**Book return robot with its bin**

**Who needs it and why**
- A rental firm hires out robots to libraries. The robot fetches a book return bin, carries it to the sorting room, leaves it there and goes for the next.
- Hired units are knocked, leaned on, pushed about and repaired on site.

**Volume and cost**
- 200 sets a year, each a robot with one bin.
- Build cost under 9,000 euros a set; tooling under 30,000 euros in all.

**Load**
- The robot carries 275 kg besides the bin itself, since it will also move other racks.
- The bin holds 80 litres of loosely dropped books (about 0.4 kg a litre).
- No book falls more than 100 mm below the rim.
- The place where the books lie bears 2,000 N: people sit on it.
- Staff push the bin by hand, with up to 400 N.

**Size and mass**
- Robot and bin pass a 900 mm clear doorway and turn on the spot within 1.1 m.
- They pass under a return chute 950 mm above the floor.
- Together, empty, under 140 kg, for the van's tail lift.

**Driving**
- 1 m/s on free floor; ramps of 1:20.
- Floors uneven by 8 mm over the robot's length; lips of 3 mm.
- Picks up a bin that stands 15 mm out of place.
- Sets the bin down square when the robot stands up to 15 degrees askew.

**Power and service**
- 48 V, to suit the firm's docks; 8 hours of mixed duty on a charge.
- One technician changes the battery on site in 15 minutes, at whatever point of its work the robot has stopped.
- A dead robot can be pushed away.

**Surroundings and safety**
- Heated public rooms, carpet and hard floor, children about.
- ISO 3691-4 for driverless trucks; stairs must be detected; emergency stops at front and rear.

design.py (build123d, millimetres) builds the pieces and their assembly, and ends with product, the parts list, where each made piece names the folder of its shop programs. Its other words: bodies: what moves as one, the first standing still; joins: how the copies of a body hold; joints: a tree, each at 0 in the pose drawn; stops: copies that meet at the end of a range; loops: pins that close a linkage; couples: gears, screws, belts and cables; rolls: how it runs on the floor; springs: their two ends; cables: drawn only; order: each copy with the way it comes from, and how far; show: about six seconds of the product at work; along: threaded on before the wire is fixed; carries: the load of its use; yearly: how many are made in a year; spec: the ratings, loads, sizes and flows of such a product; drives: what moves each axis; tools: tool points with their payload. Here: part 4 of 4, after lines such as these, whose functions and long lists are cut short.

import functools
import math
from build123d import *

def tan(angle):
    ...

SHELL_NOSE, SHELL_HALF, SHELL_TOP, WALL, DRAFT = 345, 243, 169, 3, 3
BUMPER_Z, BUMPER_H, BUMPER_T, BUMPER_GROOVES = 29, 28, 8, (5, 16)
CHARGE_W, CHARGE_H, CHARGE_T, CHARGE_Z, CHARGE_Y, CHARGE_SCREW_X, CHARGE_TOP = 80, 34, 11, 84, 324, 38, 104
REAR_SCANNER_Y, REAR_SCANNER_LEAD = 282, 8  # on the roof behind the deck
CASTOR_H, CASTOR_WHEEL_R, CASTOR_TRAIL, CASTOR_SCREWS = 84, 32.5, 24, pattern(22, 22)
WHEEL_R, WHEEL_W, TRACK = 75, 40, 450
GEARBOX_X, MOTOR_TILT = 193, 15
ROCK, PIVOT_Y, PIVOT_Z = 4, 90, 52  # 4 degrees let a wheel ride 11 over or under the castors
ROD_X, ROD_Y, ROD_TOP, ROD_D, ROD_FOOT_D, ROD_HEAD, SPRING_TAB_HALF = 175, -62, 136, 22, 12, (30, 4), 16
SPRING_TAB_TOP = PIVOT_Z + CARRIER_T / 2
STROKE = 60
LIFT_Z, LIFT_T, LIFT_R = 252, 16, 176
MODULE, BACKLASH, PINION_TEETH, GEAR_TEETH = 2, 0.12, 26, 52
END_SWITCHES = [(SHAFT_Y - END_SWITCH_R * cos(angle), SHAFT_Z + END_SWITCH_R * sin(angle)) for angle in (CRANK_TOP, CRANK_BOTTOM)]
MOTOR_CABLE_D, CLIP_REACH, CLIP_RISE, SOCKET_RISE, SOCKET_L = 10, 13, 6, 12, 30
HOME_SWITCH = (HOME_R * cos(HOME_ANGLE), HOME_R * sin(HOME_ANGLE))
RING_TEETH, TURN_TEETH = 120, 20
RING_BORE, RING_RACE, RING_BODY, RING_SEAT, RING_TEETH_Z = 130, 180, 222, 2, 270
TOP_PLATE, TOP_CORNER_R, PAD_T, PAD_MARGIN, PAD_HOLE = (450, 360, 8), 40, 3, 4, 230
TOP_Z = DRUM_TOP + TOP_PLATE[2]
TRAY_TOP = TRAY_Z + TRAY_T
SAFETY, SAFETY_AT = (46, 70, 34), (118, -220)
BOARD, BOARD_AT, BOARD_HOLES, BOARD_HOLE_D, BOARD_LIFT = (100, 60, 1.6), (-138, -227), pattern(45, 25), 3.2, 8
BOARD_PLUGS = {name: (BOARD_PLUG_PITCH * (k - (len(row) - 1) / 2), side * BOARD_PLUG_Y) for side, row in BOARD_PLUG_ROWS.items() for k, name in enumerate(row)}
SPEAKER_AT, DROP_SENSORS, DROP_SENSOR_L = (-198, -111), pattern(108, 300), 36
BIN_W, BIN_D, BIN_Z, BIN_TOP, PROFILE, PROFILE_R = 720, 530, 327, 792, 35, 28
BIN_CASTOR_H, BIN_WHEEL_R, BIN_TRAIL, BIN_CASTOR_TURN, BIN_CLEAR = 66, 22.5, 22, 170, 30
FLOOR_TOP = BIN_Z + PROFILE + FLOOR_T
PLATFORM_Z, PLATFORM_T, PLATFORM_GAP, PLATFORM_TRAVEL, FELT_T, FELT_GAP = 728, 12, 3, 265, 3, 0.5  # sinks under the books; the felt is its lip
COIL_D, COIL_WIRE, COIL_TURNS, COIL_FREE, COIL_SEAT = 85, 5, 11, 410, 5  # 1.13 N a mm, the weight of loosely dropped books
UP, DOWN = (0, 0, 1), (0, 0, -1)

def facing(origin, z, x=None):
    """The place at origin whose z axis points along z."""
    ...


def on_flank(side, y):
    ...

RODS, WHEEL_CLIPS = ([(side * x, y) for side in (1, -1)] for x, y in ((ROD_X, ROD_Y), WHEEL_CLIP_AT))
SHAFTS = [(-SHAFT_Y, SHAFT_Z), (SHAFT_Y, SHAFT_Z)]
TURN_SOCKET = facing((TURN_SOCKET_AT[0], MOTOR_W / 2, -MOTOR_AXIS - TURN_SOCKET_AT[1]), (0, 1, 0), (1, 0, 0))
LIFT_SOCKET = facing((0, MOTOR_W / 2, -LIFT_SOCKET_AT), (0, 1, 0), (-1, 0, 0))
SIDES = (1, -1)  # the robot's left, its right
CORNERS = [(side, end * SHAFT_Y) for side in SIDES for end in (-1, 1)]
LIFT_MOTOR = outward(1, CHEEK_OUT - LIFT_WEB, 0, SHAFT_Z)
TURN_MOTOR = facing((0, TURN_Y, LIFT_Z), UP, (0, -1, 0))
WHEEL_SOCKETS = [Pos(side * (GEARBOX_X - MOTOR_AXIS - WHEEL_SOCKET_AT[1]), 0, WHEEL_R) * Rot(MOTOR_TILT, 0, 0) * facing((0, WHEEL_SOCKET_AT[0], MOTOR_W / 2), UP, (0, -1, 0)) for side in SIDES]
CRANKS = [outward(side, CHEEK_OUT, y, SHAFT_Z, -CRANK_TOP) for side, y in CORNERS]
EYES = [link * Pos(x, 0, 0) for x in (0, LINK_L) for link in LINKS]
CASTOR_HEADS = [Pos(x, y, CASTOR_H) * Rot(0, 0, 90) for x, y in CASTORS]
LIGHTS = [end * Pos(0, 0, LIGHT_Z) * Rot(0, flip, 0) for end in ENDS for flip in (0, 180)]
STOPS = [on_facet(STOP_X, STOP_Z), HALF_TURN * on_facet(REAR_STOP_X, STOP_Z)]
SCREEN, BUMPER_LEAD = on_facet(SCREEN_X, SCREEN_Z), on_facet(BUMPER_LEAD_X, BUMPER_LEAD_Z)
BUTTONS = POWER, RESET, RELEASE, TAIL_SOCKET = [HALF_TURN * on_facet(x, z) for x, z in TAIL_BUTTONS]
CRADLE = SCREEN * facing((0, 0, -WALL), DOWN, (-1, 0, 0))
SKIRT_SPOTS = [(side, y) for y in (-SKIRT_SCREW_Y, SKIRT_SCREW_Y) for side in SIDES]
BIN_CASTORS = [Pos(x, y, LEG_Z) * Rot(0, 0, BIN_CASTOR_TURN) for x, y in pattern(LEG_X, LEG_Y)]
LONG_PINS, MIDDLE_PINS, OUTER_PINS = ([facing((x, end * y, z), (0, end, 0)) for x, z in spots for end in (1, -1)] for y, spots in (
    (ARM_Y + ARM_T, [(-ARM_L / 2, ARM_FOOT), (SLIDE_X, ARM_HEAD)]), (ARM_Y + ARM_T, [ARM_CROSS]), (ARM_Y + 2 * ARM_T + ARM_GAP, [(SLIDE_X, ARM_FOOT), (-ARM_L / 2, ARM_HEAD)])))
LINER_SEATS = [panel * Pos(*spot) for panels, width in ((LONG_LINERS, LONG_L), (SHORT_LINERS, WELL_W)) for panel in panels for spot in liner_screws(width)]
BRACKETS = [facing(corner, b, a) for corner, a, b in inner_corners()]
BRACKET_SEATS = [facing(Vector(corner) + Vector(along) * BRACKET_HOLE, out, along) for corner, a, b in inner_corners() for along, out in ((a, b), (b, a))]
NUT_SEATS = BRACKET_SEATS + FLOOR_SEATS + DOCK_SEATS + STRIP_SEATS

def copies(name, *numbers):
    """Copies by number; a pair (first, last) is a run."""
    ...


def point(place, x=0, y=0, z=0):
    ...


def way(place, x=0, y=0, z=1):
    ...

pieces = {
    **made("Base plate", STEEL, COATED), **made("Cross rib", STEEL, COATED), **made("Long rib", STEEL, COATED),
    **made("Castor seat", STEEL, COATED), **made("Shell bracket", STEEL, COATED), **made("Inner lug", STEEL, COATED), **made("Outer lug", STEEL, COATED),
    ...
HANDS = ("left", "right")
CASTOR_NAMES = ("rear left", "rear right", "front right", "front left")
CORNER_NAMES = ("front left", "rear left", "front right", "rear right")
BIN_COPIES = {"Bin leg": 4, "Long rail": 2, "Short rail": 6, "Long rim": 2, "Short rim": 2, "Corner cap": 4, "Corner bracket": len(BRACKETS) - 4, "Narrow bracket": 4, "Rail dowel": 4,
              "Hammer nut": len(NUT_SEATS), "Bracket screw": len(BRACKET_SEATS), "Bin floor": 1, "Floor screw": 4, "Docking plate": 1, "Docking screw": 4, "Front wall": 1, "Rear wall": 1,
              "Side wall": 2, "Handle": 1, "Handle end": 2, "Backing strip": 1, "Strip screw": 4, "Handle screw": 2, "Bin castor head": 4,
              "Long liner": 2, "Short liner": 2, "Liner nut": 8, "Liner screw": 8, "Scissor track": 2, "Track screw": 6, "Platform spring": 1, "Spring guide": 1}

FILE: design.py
FRAME_COPIES = {"Lift plate": 1, "Safety edge": 1, "Lift beam": 2, "Beam screw": 4, "Guide rod": 4, "Guide screw": 4, "Turn gearmotor": 1, "Turn motor screw": 4,
                "Home switch": 1, "Home switch plug": 1, "Bar standoff": 2, "Cable bar": 1, "Bar screw": 2, "Grommet": 1, "Code camera": 1, "Code camera screw": 2,
                "Slewing ring inner": 1, "Ring screw": 8}
TABLE_COPIES = {"Slewing ring outer": 1, "Drum": 1, "Top plate": 1, "Top screw": 8, "Home flag": 1, "Flag screw": 2, "Top pad": 1, "Docking pin": 2}


def all_of(counts):
    return [copy for name, count in counts.items() for copy in copies(name, (1, count))]


def numbered(number, *names):
    return [f"{name}-{number}" for name in names]


def hinge(name, on, moves, place, **more):
    return {"name": name, "type": "hinge", "on": on, "moves": moves, "at": point(place), "axis": way(place), **more}


bodies = {"chassis": ["Base plate-1"], "lift frame": all_of(FRAME_COPIES) + copies("Link pin", (5, 8)), "turntable": all_of(TABLE_COPIES), "bin": all_of(BIN_COPIES),
          "platform": ["Platform-1", "Platform felt-1", *copies("Scissor track", 3, 4), *copies("Track screw", (7, 12))],
          "inner arms": all_of({"Inner arm": 2, "Torque tube": 1, "Long arm pin": 4, "Arm pin": 2, "Arm nut": 6}),
          "lift pinion": ["Lift output-1", "Lift pinion-1", "Pinion cap-1", "Pinion screw-1"], "turn pinion": ["Turn output-1", "Turn pinion-1", "Shaft cap-3", "Cap screw-3"]}

joints = [
    {"name": "lift", "type": "slide", "on": "chassis", "moves": "lift frame", "at": [0, 0, LIFT_Z], "axis": UP, "range": [-STROKE, 0]},
    hinge("turntable", "lift frame", "turntable", Pos(0, 0, RING_TEETH_Z)),  # endless alone; under a bin the home flag keeps it within 20 degrees each way
    hinge("lift pinion", "chassis", "lift pinion", LIFT_MOTOR),
    hinge("turn pinion", "lift frame", "turn pinion", TURN_MOTOR),
    {"name": "bin", "type": "slide", "on": "turntable", "moves": "bin", "at": [0, 0, BIN_Z], "axis": UP, "range": [0, STROKE - BIN_CLEAR], "loose": True},  # it stays on the floor as the pad sinks away
    {"name": "platform", "type": "slide", "on": "bin", "moves": "platform", "at": [0, 0, PLATFORM_Z], "axis": UP, "range": [-PLATFORM_TRAVEL, 0], "holds_by": "load"},
    hinge("inner arms", "bin", "inner arms", LONG_PINS[0]),
]
stops = [{"joint": "lift", "at": -STROKE, "between": ["Lift plate-1", "Wiper-1"]},
         {"joint": "platform", "at": -PLATFORM_TRAVEL, "between": ["Scissor track-3", "Scissor track-1"]}, {"joint": "platform", "at": 0, "between": ["Arm pin-3", "Scissor track-1"]}]
loops = [{"between": ["platform", "inner arms"], "type": "slot", "at": point(LONG_PINS[2]), "axis": [0, 1, 0], "along": [1, 0, 0]}]
springs = [{"copy": "Platform spring-1", "from": ["bin", [0, 0, FLOOR_TOP - COIL_SEAT]], "to": ["platform", [0, 0, PLATFORM_Z + COIL_SEAT]]}]
floor_wheels = []
joins = [["Base plate-1", name, "weld"] for name in all_of({"Cross rib": 2, "Long rib": 2, "Castor seat": 2, "Shell bracket": 4, "Inner lug": 2, "Outer lug": 2})]  # MIG, stitched

for k, (hand, side) in enumerate(zip(HANDS, SIDES), 1):
    fours = (4 * k - 3, 4 * k)
    bodies[f"{hand} carrier"] = (numbered(k, "Carrier", "Pivot tube", "Castor shelf", "Spring tab", "Wheel gearmotor", "Wheel motor socket", "Castor plate")
                                 + copies("Pivot bush", k, k + 2) + copies("Wheel motor screw", fours) + copies("Castor screw", fours))
    bodies[f"{hand} wheel"] = numbered(k, "Wheel shaft", "Wheel hub", "Tyre", "Shaft cap", "Cap screw")
    # The floor sets the rocker's place under wheel and castor
    joints += [hinge(f"{hand} suspension", "chassis", f"{hand} carrier", facing((side * GEARBOX_X, PIVOT_Y, PIVOT_Z), (1, 0, 0)), range=[-ROCK, ROCK], holds_by="load"),
               hinge(f"{hand} wheel", f"{hand} carrier", f"{hand} wheel", facing((side * TRACK / 2, 0, WHEEL_R), (1, 0, 0)))]
    stops += [{"joint": f"{hand} suspension", "at": end, "between": [f"Spring tab-{k}", f"Droop ring-{n}"]} for end, n in ((ROCK, k), (-ROCK, k + 2))]
    springs.append({"copy": f"Wheel spring-{k}", "from": ["chassis", [*RODS[k - 1], ROD_TOP]], "to": [f"{hand} carrier", [*RODS[k - 1], SPRING_TAB_TOP]]})
    floor_wheels.append([f"{hand} wheel", f"Tyre-{k}"])
    joins += [[f"Carrier-{k}", name, "weld"] for name in numbered(k, "Pivot tube", "Castor shelf", "Spring tab")]  # MIG
    joins += [[bush, f"Pivot tube-{k}", "press"] for bush in copies("Pivot bush", k, k + 2)]
    joins += [[f"Droop ring-{k}", "Base plate-1", "glue"], [f"Droop ring-{k + 2}", f"Suspension rod-{k}", "glue"], [f"Tyre-{k}", f"Wheel hub-{k}", "press"]]  # the tyre on a knurled rim

for k, (name, (y, z)) in enumerate(zip(("front crank", "rear crank"), SHAFTS), 1):
    bodies[name] = numbered(k, "Crank shaft", "Crank gear", "Crank") + [copy for n in (k, k + 2) for copy in numbered(n, "Bearing inner", "Key", "Shaft circlip", "Link pin")]
    joints.append(hinge(name, "chassis", name, facing((0, y, z), (1, 0, 0))))

for k, name in enumerate(CORNER_NAMES, 1):
    cheek = "Motor cheek-1" if k < 3 else "Idle cheek-1"
    bodies[f"{name} link"] = [f"Link-{k}"] + copies("Link bush", k, k + 4)
    joints.append(hinge(f"{name} link", name.split()[0] + " crank", f"{name} link", EYES[k - 1]))
    loops.append({"between": [f"{name} link", "lift frame"], "at": point(EYES[k + 3]), "axis": [1, 0, 0]})
    joins += [[bush, f"Link-{k}", "press"] for bush in copies("Link bush", k, k + 4)]
    joins += [[f"Bearing outer-{k}", cheek, "press"], [f"Bearing inner-{k}", f"Crank shaft-{2 - k % 2}", "press"], [f"Key-{k}", f"Crank shaft-{2 - k % 2}", "press"]]  # keyways P9

for k, name in enumerate(CASTOR_NAMES, 1):
    cheek = "Motor cheek-1" if k in (1, 4) else "Idle cheek-1"
    bodies[f"{name} castor"], bodies[f"{name} castor wheels"] = [f"Castor fork-{k}"], copies("Castor wheel", 2 * k - 1, 2 * k)  # the twin wheels turn each by itself
    bodies[f"{name} bin castor"], bodies[f"{name} bin wheel"] = [f"Bin castor fork-{k}"], [f"Bin castor wheel-{k}"]
    joints += [hinge(f"{name} swivel", f"{HANDS[k - 1]} carrier" if k < 3 else "chassis", f"{name} castor", CASTOR_HEADS[k - 1]),
               hinge(f"{name} castor wheels", f"{name} castor", f"{name} castor wheels", CASTOR_HEADS[k - 1] * facing((CASTOR_TRAIL, 0, CASTOR_WHEEL_R - CASTOR_H), (0, 1, 0))),
               hinge(f"{name} bin swivel", "bin", f"{name} bin castor", BIN_CASTORS[k - 1]),
               hinge(f"{name} bin wheel", f"{name} bin castor", f"{name} bin wheel", BIN_CASTORS[k - 1] * facing((BIN_TRAIL, 0, BIN_WHEEL_R - BIN_CASTOR_H), (0, 1, 0)))]
    floor_wheels.append([f"{name} castor wheels", f"Castor wheel-{2 * k}"])
    joins += [[bush, cheek, "press"] for bush in copies("Guide bush", k, k + 4)] + [[f"Wiper-{k}", cheek, "glue"], [f"Dowel-{k}", "Base plate-1", "press"]]
    joins += [[f"Light lens-{k}", "Front shell-1" if k < 3 else "Rear shell-1", "glue"], [f"LED strip-{k}", f"Light lens-{k}", "glue"]]
    joins += [[f"Corner cap-{k}", member, "press"] for member in (f"Bin leg-{k}", f"Long rim-{2 if k < 3 else 1}", f"Short rim-{1 if k in (1, 4) else 2}")]

for k, name in enumerate(("rear arm", "front arm"), 1):
    bodies[name] = numbered(k, "Outer arm", "Arm bush") + copies("Arm pin", k + 2, k + 4) + copies("Arm nut", k + 6, k + 8)
    joints.append(hinge(name, "inner arms", name, MIDDLE_PINS[k - 1]))
    loops += [{"between": [name, "platform"], "at": point(OUTER_PINS[k + 1]), "axis": [0, 1, 0]},
              {"between": ["bin", name], "type": "slot", "at": point(OUTER_PINS[k - 1]), "axis": [0, 1, 0], "along": [1, 0, 0]}]
    joins += [[f"Inner arm-{k}", "Torque tube-1", "weld"], [f"Arm bush-{k}", f"Outer arm-{k}", "press"]]

# Recess and cradle are cemented; bumpers, safety edge, shell terminals, loudspeaker and LED strips sit on adhesive tape and peel off for a change
joins += [["Platform felt-1", "Platform-1", "glue"], ["Bumper-1", "Front shell-1", "glue"], ["Bumper-2", "Rear shell-1", "glue"], ["Screen cradle-1", "Front shell-1", "glue"], ["Camera recess-1", "Front shell-1", "glue"],
          ["Safety edge-1", "Lift plate-1", "glue"], ["Shell terminals-1", "Front shell-1", "glue"], ["Shell terminals-2", "Rear shell-1", "glue"], ["Spring guide-1", "Bin floor-1", "glue"],
          ["Speaker-1", "Base plate-1", "glue"], ["Top pad-1", "Top plate-1", "glue"], ["Docking pin-1", "Top plate-1", "press"], ["Docking pin-2", "Top plate-1", "press"],
          ["Handle end-1", "Handle-1", "weld"], ["Handle end-2", "Handle-1", "weld"]]  # the handle by TIG

couples = [{"follows": "lift pinion", "drive": "front crank", "ratio": -GEAR_TEETH / PINION_TEETH, "between": ["Lift pinion-1", "Crank gear-1"]},
           {"follows": "rear crank", "drive": "lift pinion", "ratio": -PINION_TEETH / GEAR_TEETH, "between": ["Crank gear-2", "Lift pinion-1"]},
           {"follows": "turn pinion", "drive": "turntable", "ratio": -RING_TEETH / TURN_TEETH, "between": ["Turn pinion-1", "Slewing ring outer-1"]}]

# Wheels 1.27 N m x 20 x 0.9; lift 1.27 N m x 160 x 0.85 on cranks of 30 mm, at mid-stroke, where it is weakest; turntable 0.64 N m x 180 x 0.83
drives = [*[{"joint": f"{hand} wheel", "by": numbered(k, "Wheel gearmotor", "Wheel shaft"), "rated": 23, "peak": 46, "speed": 900, "brake": True} for k, hand in enumerate(HANDS, 1)],
          {"joint": "lift", "by": ["Lift gearmotor-1", "Lift output-1"], "rated": 5500, "peak": 8000, "speed": 20, "brake": True},
          {"joint": "turntable", "by": ["Turn gearmotor-1", "Turn output-1"], "rated": 95, "peak": 190, "speed": 45, "brake": True}]


def cable(diameter, colour, *corners, rides=("chassis", 0), free=0):
    """Straight runs between corners, bent at 3.25 diameters or at a corner's fourth number; the first points ride on a moving body, and the next hang free."""
    spots = [Vector(corner[:3]) for corner in corners]
    ways = [(b - a).normalized() for a, b in zip(spots, spots[1:])]
    points = [(spots[0], ways[0])]
    for corner, spot, before, after in zip(corners[1:], spots[1:], ways, ways[1:]):
        lead = (corner[3] if len(corner) > 3 else 3.25 * diameter) * tan(before.get_angle(after) / 2)
        points += [(spot - before * lead, before), (spot + after * lead, after)]
    points = [one for one, following in zip(points, [*points[1:], (spots[-1], 0)]) if (one[0] - following[0]).length > 1.5 or one is points[0]] + [(spots[-1], ways[-1])]
    points = [one for k, one in enumerate(points) if k != 1 or (one[0] - spots[0]).length > 1.5]
    del points[rides[1]:rides[1] + free]
    return {"d": diameter, "finish": f"{colour} rubber", "through": [[rides[0] if k < rides[1] else "chassis", list(at), list(way)] for k, (at, way) in enumerate(points)]}


def twin(colour, *corners, **more):
    """A pair of single wires side by side: one out, one back."""
    return [cable(1.4, shade, *[[at + apart for at in corner] for corner in corners], **more) for shade, apart in ((colour, 0.5), ("black", -0.5))]


def on_shell(end, *corners):
    """Corners of the front shell (end 1), or the same ones of the rear shell (end -1)."""
    return [(end * x, end * y, z) for x, y, z in corners]


def board_plug(name, z):
    """The last two corners of a lead that comes down into a plug of the I/O board."""
    x, y = BOARD_AT[0] + BOARD_PLUGS[name][0], BOARD_AT[1] + BOARD_PLUGS[name][1]
    return (x, y, z), (x, y, TRAY_TOP + BOARD_LIFT + BOARD[2])


def safety_terminal(x, y):
    return (x, y, SHELL_TOP - WALL - 4), (x, y, TRAY_TOP + SAFETY[2] + 8)


# 48 V, 15 Ah pack, 45 A: 40 A fuse, two-pole contactor (50 A) that precharges before it closes, two dual servo drives (30 A peak a channel), on single cores of 6 mm2.
#   Right drive: right wheel and lift. Left drive: left wheel (25 A peak each) and turntable (13 A peak). The drives share the pack's 45 A between them.
#   Each motor has one 10 mm hybrid cable for its windings, its brake (24 V 0.3 A from the drive's brake output) and its encoder.
# 24 V, 5 A, rear converter, fused at 5 A ahead of the contactor: the drives' logic and brakes, safety controller, contactor coil, both scanners, floor sensors,
#   home switch, I/O board. The board reads both end switches, and switches the lights and the loudspeaker.
#   When the pack is flat, a hand-held 24 V battery with a 5 A fuse feeds this circuit through the tail socket, so that the key switch can open the wheel brakes.
# 12 V, 10 A, front converter, fused at 5 A ahead of the contactor: computer, and through its ports the screen and both cameras.
# CAN joins pack (charge, current, temperature), safety controller, drives, computer and I/O board.
# The safety controller reads both scanners, four floor sensors, the lift's safety edge, the home switch, both bumpers, both stop buttons, reset and brake release.
#   A scanner or floor sensor asks for a braked stop, then torque off; the contactor stays in. The safety edge sends the lift up again.
#   A stop button or bumper drops contactor and torque-off inputs, and the brakes close; encoders and computer stay on until the reset button is pressed.
#   With a bin on, the wheels stop if the home flag leaves its switch. The key switch opens the wheel brakes with torque off, so that the robot can be pushed.
#   Top speed is 0.3 m/s, from which the floor sensors stop it in time, until a safety-rated stair sensor releases more where the depth camera sees floor ahead.
# The power button wakes the pack, whose board keeps the charging pads dead until the pilot contact meets the dock.
# Each shell has one loom with a keyed plug and a service loop; screen and depth camera are plugged in through the well.
# Buttons, tail socket, bumpers, safety edge, lights, coil and loudspeaker have twin wires; the other thin cables are sheathed ones with all their cores.
#   Each stop button has two break contacts, and a twin wire from each to its own channel of the safety controller.
# The fixed runs are tied to adhesive saddles on base, tray and shells, and each lead ends in its unit's plug; ties and plugs aren't drawn
cables = [
    *[cable(5.5, colour, (106, 290, z), (124, 290, z), (124, 253, z)) for colour, z in (("red", 126), ("black", 118))],  # pack to fuse block
    cable(5.5, "red", (123, 187, 126), (123, 152, 126), (41, 152, 126), (16, 127, 118), (16, 127, 96)),  # fuse block to contactor
    cable(5.5, "black", (123, 187, 118), (123, 152, 118), (52, 152, 118), (52, 107, 116), (16, 107, 116), (16, 107, 96)),
    *[cable(5.5, colour, (-23, y, 92), (x, y, 92), (x, y, 36), (x, -92, 36), (x + 11, -126, 64), (x + 11, -180, 64)) for colour, x, y in (("red", -54, 127), ("black", -46, 107))],  # contactor to right drive
    *[cable(5.5, colour, (-38, -292, z), (-38, -310, z), (38, -310, z), (38, -292, z)) for colour, z in (("red", 74), ("black", 62))],  # right drive to left drive
    cable(8, "orange", (0, CHARGE_Y, CHARGE_TOP), (0, CHARGE_Y, 127)),  # charging pads and pilot contact to pack
    cable(4, "red", (123, 187, 110), (123, 152, 110), (-125, 152, 116), (-125, 187, 116)),  # fuse block to 24 V converter
    cable(4, "red", (123, 187, 134), (123, 152, 134), (70, 152, 134), (38, 168, 134), (38, 168, 61), (38, 110, 61), (38, 86, 38), (38, -46, 38), (12, -46, 63), (12, -61, 63)),  # and to 12 V converter
    cable(4, "red", (-125, 253, 116), (-125, 267, 116), (-104, 267, 94), (-104, 242, 94)),  # 24 V to the rear terminal box
    cable(4, "red", (-10, -127, 63), (-10, -142, 63), (-10, -142, 102), (-48, -142, 102), (-48, -142, 131), (-48, -155, 131)),  # 12 V to computer
    cable(8, "grey", (-113, 198, 82), (-130, 142, 82), (51, 158, 74), (51, 90, 38), (51, -60, 38), (38, -114, 38), (38, -114, 90), (38, -176, 90), (124, -148, 90),
          (178, -140, 120), (178, -198, 120)),  # trunk between the terminal boxes: 24 V, CAN and all signals of the tail
    cable(8, "yellow", (166, -220, 121), (143, -220, 121)),  # front terminal box to safety controller
    cable(4, "yellow", (38, -180, 76), (38, -166, 76), (93, -168, 76), (93, -168, 162), *safety_terminal(102, -193)),  # torque off, brake release, 24 V and CAN to the drives
    cable(4, "yellow", (-16, -292, 68), (-16, -306, 68), (16, -306, 68), (16, -292, 68)),  # the same between the drives
    cable(4, "violet", (16, -180, 72), (16, -142, 72), (24, -142, 131), (24, -155, 131)),  # CAN to computer
    cable(3, "violet", (-68, -228, 131), (-84, -228, 131), *board_plug("CAN", 131)),  # CAN to I/O board
    cable(4, "violet", (-99, 288, 114), (-99, 288, 85), (-104, 264, 85), (-104, 242, 85)),  # the pack's CAN and wake lead
    cable(4, "red", (178, -242, 121), (178, -266, 121), (178, -266, 94), (-130, -266, 94), (-130, -266, 134), *board_plug("supply", 134)),  # 24 V to I/O board, and its light outputs
    *twin("yellow", (-34, 131, 62), (-41, 131, 62), (-41, 166, 62), (-86, 160, 76), (-98, 160, 90), (-98, 178, 90), (-104, 188, 90), (-104, 198, 90)),  # contactor coil
    *[cable(MOTOR_CABLE_D, "black", point(socket, SOCKET_L, 0, SOCKET_RISE), *[(side * x, *rest) for x, *rest in (
        (146, 36, 128), (146, -34, 128, 50), (146, -74, 63, 36), (146, -146, 63, 32), (80, -146, 63, 32), (80, -180, 63))], rides=(f"{hand} carrier", 3))
      for hand, side, socket in zip(HANDS, SIDES, WHEEL_SOCKETS)],  # wheel motors: outside the links, through a clip
    cable(MOTOR_CABLE_D, "black", point(LIFT_MOTOR * LIFT_SOCKET, SOCKET_L, 0, SOCKET_RISE), (-48, -130, 130), (-60, -130, 64), (-60, -180, 64)),  # lift motor
    cable(MOTOR_CABLE_D, "black", point(TURN_MOTOR * TURN_SOCKET, SOCKET_L, 0, SOCKET_RISE), (42, 20, 210, 60), (42, -72, 153, 60), (42, -146, 153), (60, -146, 66), (60, -180, 66),
          rides=("lift frame", 2), free=2),  # turntable motor: a free span to its clip, which bows as the lift sinks
    cable(4, "black", (0, -20, 280), (0, -42, 280), (0, -42, 246), (0, -164, 246), (0, -164, 219), (-24, -98, 219, 44), (-24, -98, 131, 44), (-24, -155, 131), rides=("lift frame", 9)),  # code camera
    cable(3, "grey", (*HOME_SWITCH, 222), (*HOME_SWITCH, 208), (-36, -90, 208, 46), (-36, -90, 112, 46), (-36, -155, 112), (132, -155, 112), (132, -155, 143), (132, -188, 143), rides=("lift frame", 4), free=2),  # home switch
    *twin("yellow", (16, -171, 247), (16, -171, 222), (12, -90, 222, 50), (12, -90, 118, 50), (12, -155, 118), (124, -155, 118), (124, -155, 143), (124, -188, 143), rides=("lift frame", 4), free=2),  # safety edge
    cable(3, "grey", (-51, *END_SWITCHES[0]), (-35, *END_SWITCHES[0]), (-35, 46, END_SWITCHES[0][1]), (-35, 46, 42), (-35, -84, 42), (-35, -114, 78), (-35, -153, 94), (-162, -153, 94), (-162, -153, 134),
          *board_plug("top switch", 134)),
    cable(3, "grey", (-51, *END_SWITCHES[1]), (-30, *END_SWITCHES[1]), (-30, -90, 52), (-30, -114, 78), (-30, -148, 87), (-146, -148, 87), (-146, -149, 134), *board_plug("bottom switch", 134)),
    cable(3, "grey", (108, 300, 60), (108, 300, 96), (101, 260, 96), (101, 184, 96), (98, 176, 96), (98, 160, 96), (-98, 160, 96), (-98, 178, 96), (-104, 188, 96), (-104, 198, 96)),  # floor sensors
    cable(3, "grey", (-108, 300, 60), (-108, 300, 78), (-108, 242, 78)),
    cable(3, "grey", (-108, -300, 60), (-108, -300, 72), (-92, -280, 94), (170, -280, 94), (184, -272, 116), (184, -242, 116)),
    cable(3, "grey", (108, -300, 60), (108, -300, 78), (108, -273, 94), (160, -273, 94), (170, -260, 116), (170, -242, 116)),
    *twin("grey", (*SPEAKER_AT, 48), (*SPEAKER_AT, 108), (-198, -190, 140), *board_plug("speaker", 140)),
    cable(4, "green", (25, -262, 146), (83, -262, 146), (83, -228, 131), (68, -228, 131)),  # front scanner to computer
    cable(4, "yellow", (25, -276, 150), (50, -276, 150), (70, -264, 162), *safety_terminal(102, -247)),  # its supply and field outputs
    cable(4, "black", point(SCREEN, 30, 20, -15), (-86, -284, 142), (-86, -210, 142), (-86, -172, 131), (-68, -172, 131)),  # screen
    cable(4, "black", (27, -311, 121), (70, -311, 121), (83, -230, 118), (83, -172, 131), (68, -172, 131)),  # depth camera
    cable(6, "grey", (180, -206, 157), (180, -100, 157), (212, -100, 116), (212, -212, 116), (190, -212, 116)),  # loom of the front shell
    cable(6, "grey", (-180, 206, 157), (-180, 186, 157), (-140, 186, 140), (-140, 276, 140), (-112, 276, 90), (-112, 242, 90)),  # loom of the rear shell
    *[wire for end in (1, -1) for colour, *corners in (  # on each shell: bumper, near light, far light
        ("yellow", point(BUMPER_LEAD), (132, -305, 46), (188, -292, 46), (205, -268, 50), (203, -268, 140), (185, -262, 158), (185, -250, 158)),
        ("white", (200, -284, 66), (196, -278, 66), (194, -276, 140), (180, -266, 158), (180, -250, 158)),
        ("white", (-200, -284, 66), (-196, -278, 66), (-194, -276, 140), (-170, -268, 162), (-30, -304, 162), (30, -304, 162), (174, -266, 162), (174, -250, 162)))
      for wire in twin(colour, *on_shell(end, *corners))],
    *[wire for k in (-1, 1) for wire in twin(  # front stop button, both channels
        "yellow", point(STOPS[0], 5 * k, 10, -47), (108 + 5 * k, -260 + k, 131), (116 + 5 * k, -259 - 2 * k, 160), (149 + 2 * k, -259 - 2 * k, 160), (149 + 2 * k, -238 - 2 * k, 160), (157, -238 - 2 * k, 160))],
    *[wire for k in (-1, 1) for wire in twin(  # rear stop button, both channels
        "yellow", point(STOPS[1], 5 * k, 10, -47), (148 - 5 * k, 249 + 2 * k, 130), (148 - 5 * k, 249 + 2 * k, 162), (60, 249 + 2 * k, 162), (-100, 232 + 2 * k, 162), (-157, 232 + 2 * k, 162))],
    *twin("grey", point(POWER, z=-28), (-121, 277, 122), (-121, 277, 156), (-149, 244, 156), (-157, 244, 156)),  # power button
    *twin("yellow", point(RESET, z=-28), (-153, 267, 122), (-160, 262, 154), (-160, 250, 154)),  # reset button
    *twin("yellow", point(RELEASE, z=-28), (-137, 274, 92), (-168, 268, 104), (-168, 266, 154), (-168, 250, 154)),  # brake release
    *twin("red", point(TAIL_SOCKET, z=-28), (132, 271, 92), (132, 271, 155), (132, 241, 155), (104, 241, 162), (60, 241, 162), (-100, 224, 162), (-157, 224, 162)),  # tail socket
    *[wire for colour, off in (("red", -1.8), ("yellow", 1.8)) for wire in twin(  # rear scanner: supply; field outputs
        colour, (0, REAR_SCANNER_Y + off, SHELL_TOP), (0, REAR_SCANNER_Y + off, 162), (-60, 263 + off, 162), (-140, 240 + off, 162), (-157, 240 + off, 162))],
]


def put(names, side=UP, travel=60, **more):
    return {"put": [names] if isinstance(names, str) else names, "from": list(side), "travel": travel, **more}


def aside(name, steps, side=UP, travel=60):
    """Builds a group on the bench, then brings it in."""
    return [{"group": name, "steps": [{"put": [steps[0]]}, *steps[1:]]}, put("@" + name, side, travel)]


def both(names, travel, sides=SIDES):
    """Copies that come in along the axle, each from its own side."""
    return [put(name, (side, 0, 0), travel) for name, side in zip(names, sides)]


def cheek_steps(name, corners, side, *more):
    return [f"{name}-1", put(copies("Guide bush", *corners), DOWN, 30), put(copies("Guide bush", *[k + 4 for k in corners])), put(copies("Wiper", *corners)),
            *[put(numbered(k, "Bearing inner", "Bearing outer"), (side, 0, 0)) for k in (2 - side, 3 - side)], *more]


def module_steps(k, side):
    out, back = (side, 0, 0), (-side, 0, 0)
    return aside(f"{HANDS[k - 1]} drive module", [
        f"Carrier-{k}", put(f"Pivot tube-{k}", out), put(numbered(k, "Castor shelf", "Spring tab"), back, 90), put(f"Pivot bush-{k}", back, 20), put(f"Pivot bush-{k + 2}", out, 20),
        *castor_steps(k), put(numbered(k, "Wheel gearmotor", "Wheel motor socket", "Wheel shaft"), back, 110),
        put(copies("Wheel motor screw", (4 * k - 3, 4 * k)), out), *aside(f"{HANDS[k - 1]} tyred wheel", [f"Wheel hub-{k}", put(f"Tyre-{k}", out)], out, 70),
        put(f"Shaft cap-{k}", out), put(f"Cap screw-{k}", out)], UP, 200)


def castor_steps(k):
    return [put(numbered(k, "Castor plate", "Castor fork") + copies("Castor wheel", 2 * k - 1, 2 * k), DOWN, 100), put(copies("Castor screw", (4 * k - 3, 4 * k)))]


def button_steps(name, nut, place):
    return [put(name, way(place)), put(nut, way(place, z=-1), 40)]


def stop_steps(k):
    out, back = way(STOPS[k - 1]), way(STOPS[k - 1], z=-1)
    return [put(numbered(k, "Stop body", "Stop head"), out), put(f"Stop nut-{k}", back, 30), put(f"Stop contacts-{k}", back, 30)]


def light_steps(*numbers):
    return [step for k in numbers for step in aside(f"light {k}", [f"Light lens-{k}", put(f"LED strip-{k}", way(LIGHTS[k - 1], -0.77, 0.64, 0), 40)], way(LIGHTS[k - 1], -0.77, 0.64, 0), 60)]


def nut_steps(*numbers, name="Hammer nut", seats=NUT_SEATS):
    """Each hammer nut drops into its slot, turns a quarter and stays there by its spring."""
    return [put(f"{name}-{k}", way(seats[k - 1]), 20, turn={"at": point(seats[k - 1]), "axis": way(seats[k - 1]), "angle": 90}) for k in numbers]


def bracket_steps(*numbers):
    steps = []
    for k in numbers:
        wide = len(BRACKETS) - 4
        steps += [*nut_steps(2 * k - 1, 2 * k), put(f"Corner bracket-{k}" if k <= wide else f"Narrow bracket-{k - wide}", way(BRACKETS[k - 1], 0.7, 0, 0.7), 40)]
        steps += [put(f"Bracket screw-{n}", way(BRACKET_SEATS[n - 1]), 50) for n in (2 * k - 1, 2 * k)]
    return steps


def side_frame_steps(k, rear, front):
    """Two legs, two rails and four brackets; rear and front are the numbers of its corners."""
    return [f"Bin leg-{rear}", put(copies("Short rail", k, k + 2), (0, -1, 0)), *bracket_steps(4 * rear - 3, 4 * rear - 2),
            put(f"Bin leg-{front}", (0, -1, 0)), *bracket_steps(4 * front - 3, 4 * front - 2)]


def rim_steps(k, first, second):
    return [f"Long rim-{k}", *both(copies("Corner cap", first, second), 40)]


def pin_steps(name, first, nut):
    """A pair of the scissor's pins, one from each side, and their nuts."""
    return [put(f"{name}-{first}", BACKWARD, 40), put(f"Arm nut-{nut}", FORWARD, 15), put(f"{name}-{first + 1}", FORWARD, 40), put(f"Arm nut-{nut + 1}", BACKWARD, 15)]


FORWARD, BACKWARD = (0, -1, 0), (0, 1, 0)
scissor_steps = [
    "Torque tube-1", put("Inner arm-1", BACKWARD), put("Inner arm-2", FORWARD),
    *aside("rear arm", ["Outer arm-1", put("Arm bush-1", FORWARD, 15)], BACKWARD), *aside("front arm", ["Outer arm-2", put("Arm bush-2", BACKWARD, 15)], FORWARD), *pin_steps("Arm pin", 1, 5),
]
floor_steps = [
    "Bin floor-1", put("Spring guide-1"), put(copies("Scissor track", 1, 2)), put(copies("Track screw", (1, 6)), DOWN), *aside("scissor", scissor_steps), *pin_steps("Long arm pin", 1, 1), *pin_steps("Arm pin", 3, 7),
    put(copies("Scissor track", 3, 4)), *pin_steps("Long arm pin", 3, 3), *pin_steps("Arm pin", 5, 9),
]
bin_steps = [
    *side_frame_steps(1, 1, 4), put(copies("Rail dowel", 1, 4), (-1, 0, 0)), put(copies("Long rail", 1, 2), (-1, 0, 0)), *bracket_steps(3, 15, 17, 20), put(copies("Rail dowel", 2, 3), (-1, 0, 0)),
    *aside("right bin side", side_frame_steps(2, 2, 3), (-1, 0, 0)), *bracket_steps(7, 11, 18, 19),
    put(copies("Short rail", 5, 6), DOWN, 280), *bracket_steps(4, 8, 12, 16), *nut_steps(*range(len(BRACKET_SEATS) + 1, len(NUT_SEATS) - 3)),
    put("Docking plate-1", DOWN, 260), put(copies("Docking screw", (1, 4)), DOWN), *aside("bin floor", floor_steps, UP, 440),
    put(copies("Floor screw", (1, 4))), put(["Front wall-1", "Rear wall-1", "Side wall-1", "Side wall-2"], UP, 420), *nut_steps(*range(len(NUT_SEATS) - 3, len(NUT_SEATS) + 1)),
    put("Backing strip-1", UP, 90), put(copies("Strip screw", 1, 4), (-1, 0, 0), 30), put(copies("Strip screw", 2, 3), (1, 0, 0), 30),
    *aside("handle", ["Handle-1", put(copies("Handle end", 1, 2), BACKWARD, 30)], FORWARD), put(copies("Handle screw", 1, 2), BACKWARD),
    *aside("bin rim", [*rim_steps(1, 4, 3), put(copies("Short rim", 1, 2), BACKWARD), *aside("rear rim", rim_steps(2, 1, 2), BACKWARD)], UP, 130),
    *nut_steps(*range(1, 9), name="Liner nut", seats=LINER_SEATS), put(copies("Long liner", 1, 2), UP, 490), put(copies("Short liner", 1, 2), UP, 490),
    *[put(f"Liner screw-{k}", way(seat), 30) for k, seat in enumerate(LINER_SEATS, 1)],
    put("Platform spring-1", UP, 490), *aside("book platform", ["Platform-1", put("Platform felt-1")], UP, 130), put(copies("Track screw", (7, 12))),
    *[put(numbered(k, "Bin castor head", "Bin castor fork", "Bin castor wheel"), DOWN, 30) for k in range(1, 5)],
]
# The lift is built on the bench, where a press can back the bearings' inner rings
lift_steps = [
    *cheek_steps("Motor cheek", (1, 4), 1, *[put(name, (-1, 0, 0), 20) for name in ("Clip standoff-1", "Cable clip-1", "Clip screw-1")]),
    put(["Lift gearmotor-1", "Lift output-1"], (-1, 0, 0), 80), put(copies("Lift motor screw", (1, 4)), (1, 0, 0)),
    *[put(name, (1, 0, 0)) for name in ("Lift pinion-1", "Pinion cap-1", "Pinion screw-1")], put(copies("Crank shaft", 1, 2), (-1, 0, 0), 80),
    *aside("idle cheek", cheek_steps("Idle cheek", (2, 3), -1, put(copies("End switch", 1, 2), (1, 0, 0), 45)), (-1, 0, 0), 90),
    *[put(f"Key-{k}", way(crank, 1, 0, 0)) for k, crank in enumerate(CRANKS, 1)],
    *both([copies("Crank gear", 1, 2), copies("Crank", 1, 2)], 60), *both([copies("Shaft circlip", 1, 2), copies("Shaft circlip", 3, 4)], 30),
    *[step for k, (side, _) in enumerate(CORNERS, 1) for step in aside(f"link {k}", [f"Link-{k}", put(copies("Link bush", k, k + 4), (-side, 0, 0), 20)], (side, 0, 0))],
    *both([copies("Link pin", 1, 2), copies("Link pin", 3, 4)], 50), put(copies("Guard standoff", 1, 2)), put("Gear guard-1", UP, 120), put(copies("Guard screw", 1, 2)),
]
order = [
    {"put": ["Base plate-1"]}, put(copies("Castor seat", 1, 2)), put(copies("Shell bracket", (1, 4))), put(copies("Inner lug", 1, 2) + copies("Outer lug", 1, 2)),
    put(copies("Cross rib", 1, 2)), put(copies("Long rib", 1, 2), UP, 130), *castor_steps(3), *castor_steps(4),
    put(["Converter-1", "Contactor-1", *copies("Servo drive", 1, 2)], UP, 130), put(copies("Box screw", (1, 8))), put(copies("Drop sensor", (1, 4)), UP, 130), put("Speaker-1"),
    put("Terminal box-2", (-1, 0, 0)), put(copies("Rib screw", 5, 6), (-1, 0, 0), 40),
    put(copies("Dowel", (1, 4))), *aside("lift", lift_steps, UP, 180), put(copies("Base screw", (1, 4)), DOWN),
    put(copies("Droop ring", 1, 2)), *module_steps(1, 1), *module_steps(2, -1), *both(copies("Pivot pin", 1, 2), 90), put(copies("Wheel spring", 1, 2), UP, 120),
    *[step for k in (1, 2) for step in aside(f"spring rod {k}", [f"Suspension rod-{k}", put(f"Droop ring-{k + 2}", DOWN)], UP, 160)], put(copies("Rod screw", 1, 2), DOWN),
    put(copies("Wheel clip standoff", 1, 2)), put(copies("Cable clip", 2, 3)), put(copies("Clip screw", 2, 3)),
    put(["Fuse block-1", "Converter-2"], UP, 90), *both([copies("Rib screw", 1, 2), copies("Rib screw", 3, 4)], 40),
    put(copies("Rubber mount", (1, 4))), put("Tray-1", UP, 170), put(copies("Mount screw", (1, 4))),
    *aside("scanner", ["Scanner stand-1", put("Scanner-1"), put(copies("Scanner screw", 1, 2), DOWN)]), put(["Computer-1", "Safety controller-1", "Terminal box-1"], UP, 120), put(copies("Tray screw", (1, 8))),
    put(copies("Board standoff", (1, 4))), put("IO board-1"), put(copies("Board screw", (1, 4))), put(copies("Deck post", (1, 4)), UP, 200), put(copies("Post screw", (1, 4)), DOWN),
    *aside("lift frame", [
        "Lift plate-1", put(copies("Lift beam", 1, 2), DOWN), put(copies("Beam screw", (1, 4))), put(copies("Guide rod", (1, 4)), DOWN), put(copies("Guide screw", (1, 4))),
        put(["Turn gearmotor-1", "Turn output-1"], DOWN, 200), put(copies("Turn motor screw", (1, 4))), put("Turn pinion-1"), put("Shaft cap-3"), put("Cap screw-3"),
        put(["Home switch-1", "Home switch plug-1"], DOWN, 200), put(copies("Bar standoff", 1, 2), DOWN), put("Cable bar-1", DOWN), put(copies("Bar screw", 1, 2), DOWN),
        put("Safety edge-1", DOWN, 160), put("Grommet-1", UP, 20), put("Code camera-1"), put(copies("Code camera screw", 1, 2))], UP, 170),
    *both([copies("Link pin", 5, 6), copies("Link pin", 7, 8)], 80),
    *aside("nose", [
        "Front shell-1", put("Screen cradle-1", way(CRADLE)), put(["Screen case-1", "Screen glass-1"], way(CRADLE)), put("Screen strap-1", way(CRADLE)), put(copies("Strap screw", 1, 2), way(CRADLE)),
        *aside("camera", ["Camera recess-1", put(["Depth camera-1", *copies("Camera eye", 1, 2)], BACKWARD), put(copies("Camera screw", 1, 2), BACKWARD)], BACKWARD),
        *stop_steps(1), *light_steps(1, 2), put("Shell terminals-1", DOWN, 150), put("Bumper-1", FORWARD, 150)], UP, 290),
    put(copies("Deck standoff", (1, 4))), put("Deck-1", UP, 150), put(copies("Deck screw", (1, 4))),
    put(["Slewing ring inner-1", "Slewing ring outer-1"]), put(copies("Ring screw", (1, 8))),
    *aside("table", ["Top plate-1", put(copies("Docking pin", 1, 2)), put("Top pad-1"), put("Drum-1", DOWN), put("Home flag-1", DOWN), put(copies("Flag screw", 1, 2), DOWN)]), put(copies("Top screw", (1, 8))),
    # Battery, charging block and rear shell slide in from behind, and out again for service at any height of the lift
    put("Battery-1", BACKWARD, 180), put(copies("Battery screw", 1, 2)), put(["Charging block-1", "Plus pad-1", "Minus pad-1"], BACKWARD), put(copies("Charging screw", 1, 2), UP, 90),
    *aside("tail", [
        "Rear shell-1", *stop_steps(2), *button_steps("Power button-1", "Power nut-1", POWER), *button_steps("Reset button-1", "Reset nut-1", RESET), *button_steps("Release switch-1", "Release nut-1", RELEASE),
        *button_steps("Tail socket-1", "Tail nut-1", TAIL_SOCKET),
        *light_steps(3, 4), put("Shell terminals-2", DOWN, 150), put("Rear scanner-1"), put(copies("Rear scanner screw", 1, 2), DOWN), put("Bumper-2", BACKWARD, 150)], BACKWARD, 360),
    *[put(f"Skirt screw-{k}", way(on_flank(*spot)), 30) for k, spot in enumerate(SKIRT_SPOTS, 1)],
    *aside("book bin", bin_steps, UP, 320),
]

product = {
    "name": "Library book return robot", "yearly": 200, "pieces": pieces, "bodies": bodies, "joins": joins, "joints": joints, "stops": stops, "loops": loops,
    "couples": couples, "springs": springs, "drives": drives, "cables": cables, "order": order,
    "rolls": {"along": FORWARD, "wheels": floor_wheels},
    "tools": [{"on": "Top plate-1", "at": [0, 0, TOP_Z + PAD_T], "payload_kg": 275}],
    "carries": [{"on": ["Platform-1"], "newtons": 2000}],
    "show": [{"light": True, "move": {"roll": 500}, "seconds": 1.4}, {"move": {"turntable": 20}, "seconds": 0.6}, {"move": {"turntable": -20}, "seconds": 1},
             {"move": {"turntable": 0}, "seconds": 0.6}, {"move": {"lift": -BIN_CLEAR}, "seconds": 0.6}, {"move": {"lift": -STROKE, "bin": STROKE - BIN_CLEAR}, "seconds": 0.6},
             {"move": {"platform": -2 * PLATFORM_TRAVEL / 3}, "seconds": 0.8}, {"move": {"lift": -BIN_CLEAR, "bin": 0}, "seconds": 0.6}, {"move": {"lift": 0}, "seconds": 0.6},
             {"move": {"roll": 0}, "seconds": 1.4}],
    "spec": {"grams": 110000, "size": [BIN_W, 2 * (SHELL_NOSE + BUMPER_T), None], "volts": 48, "run_hours": 8},
}
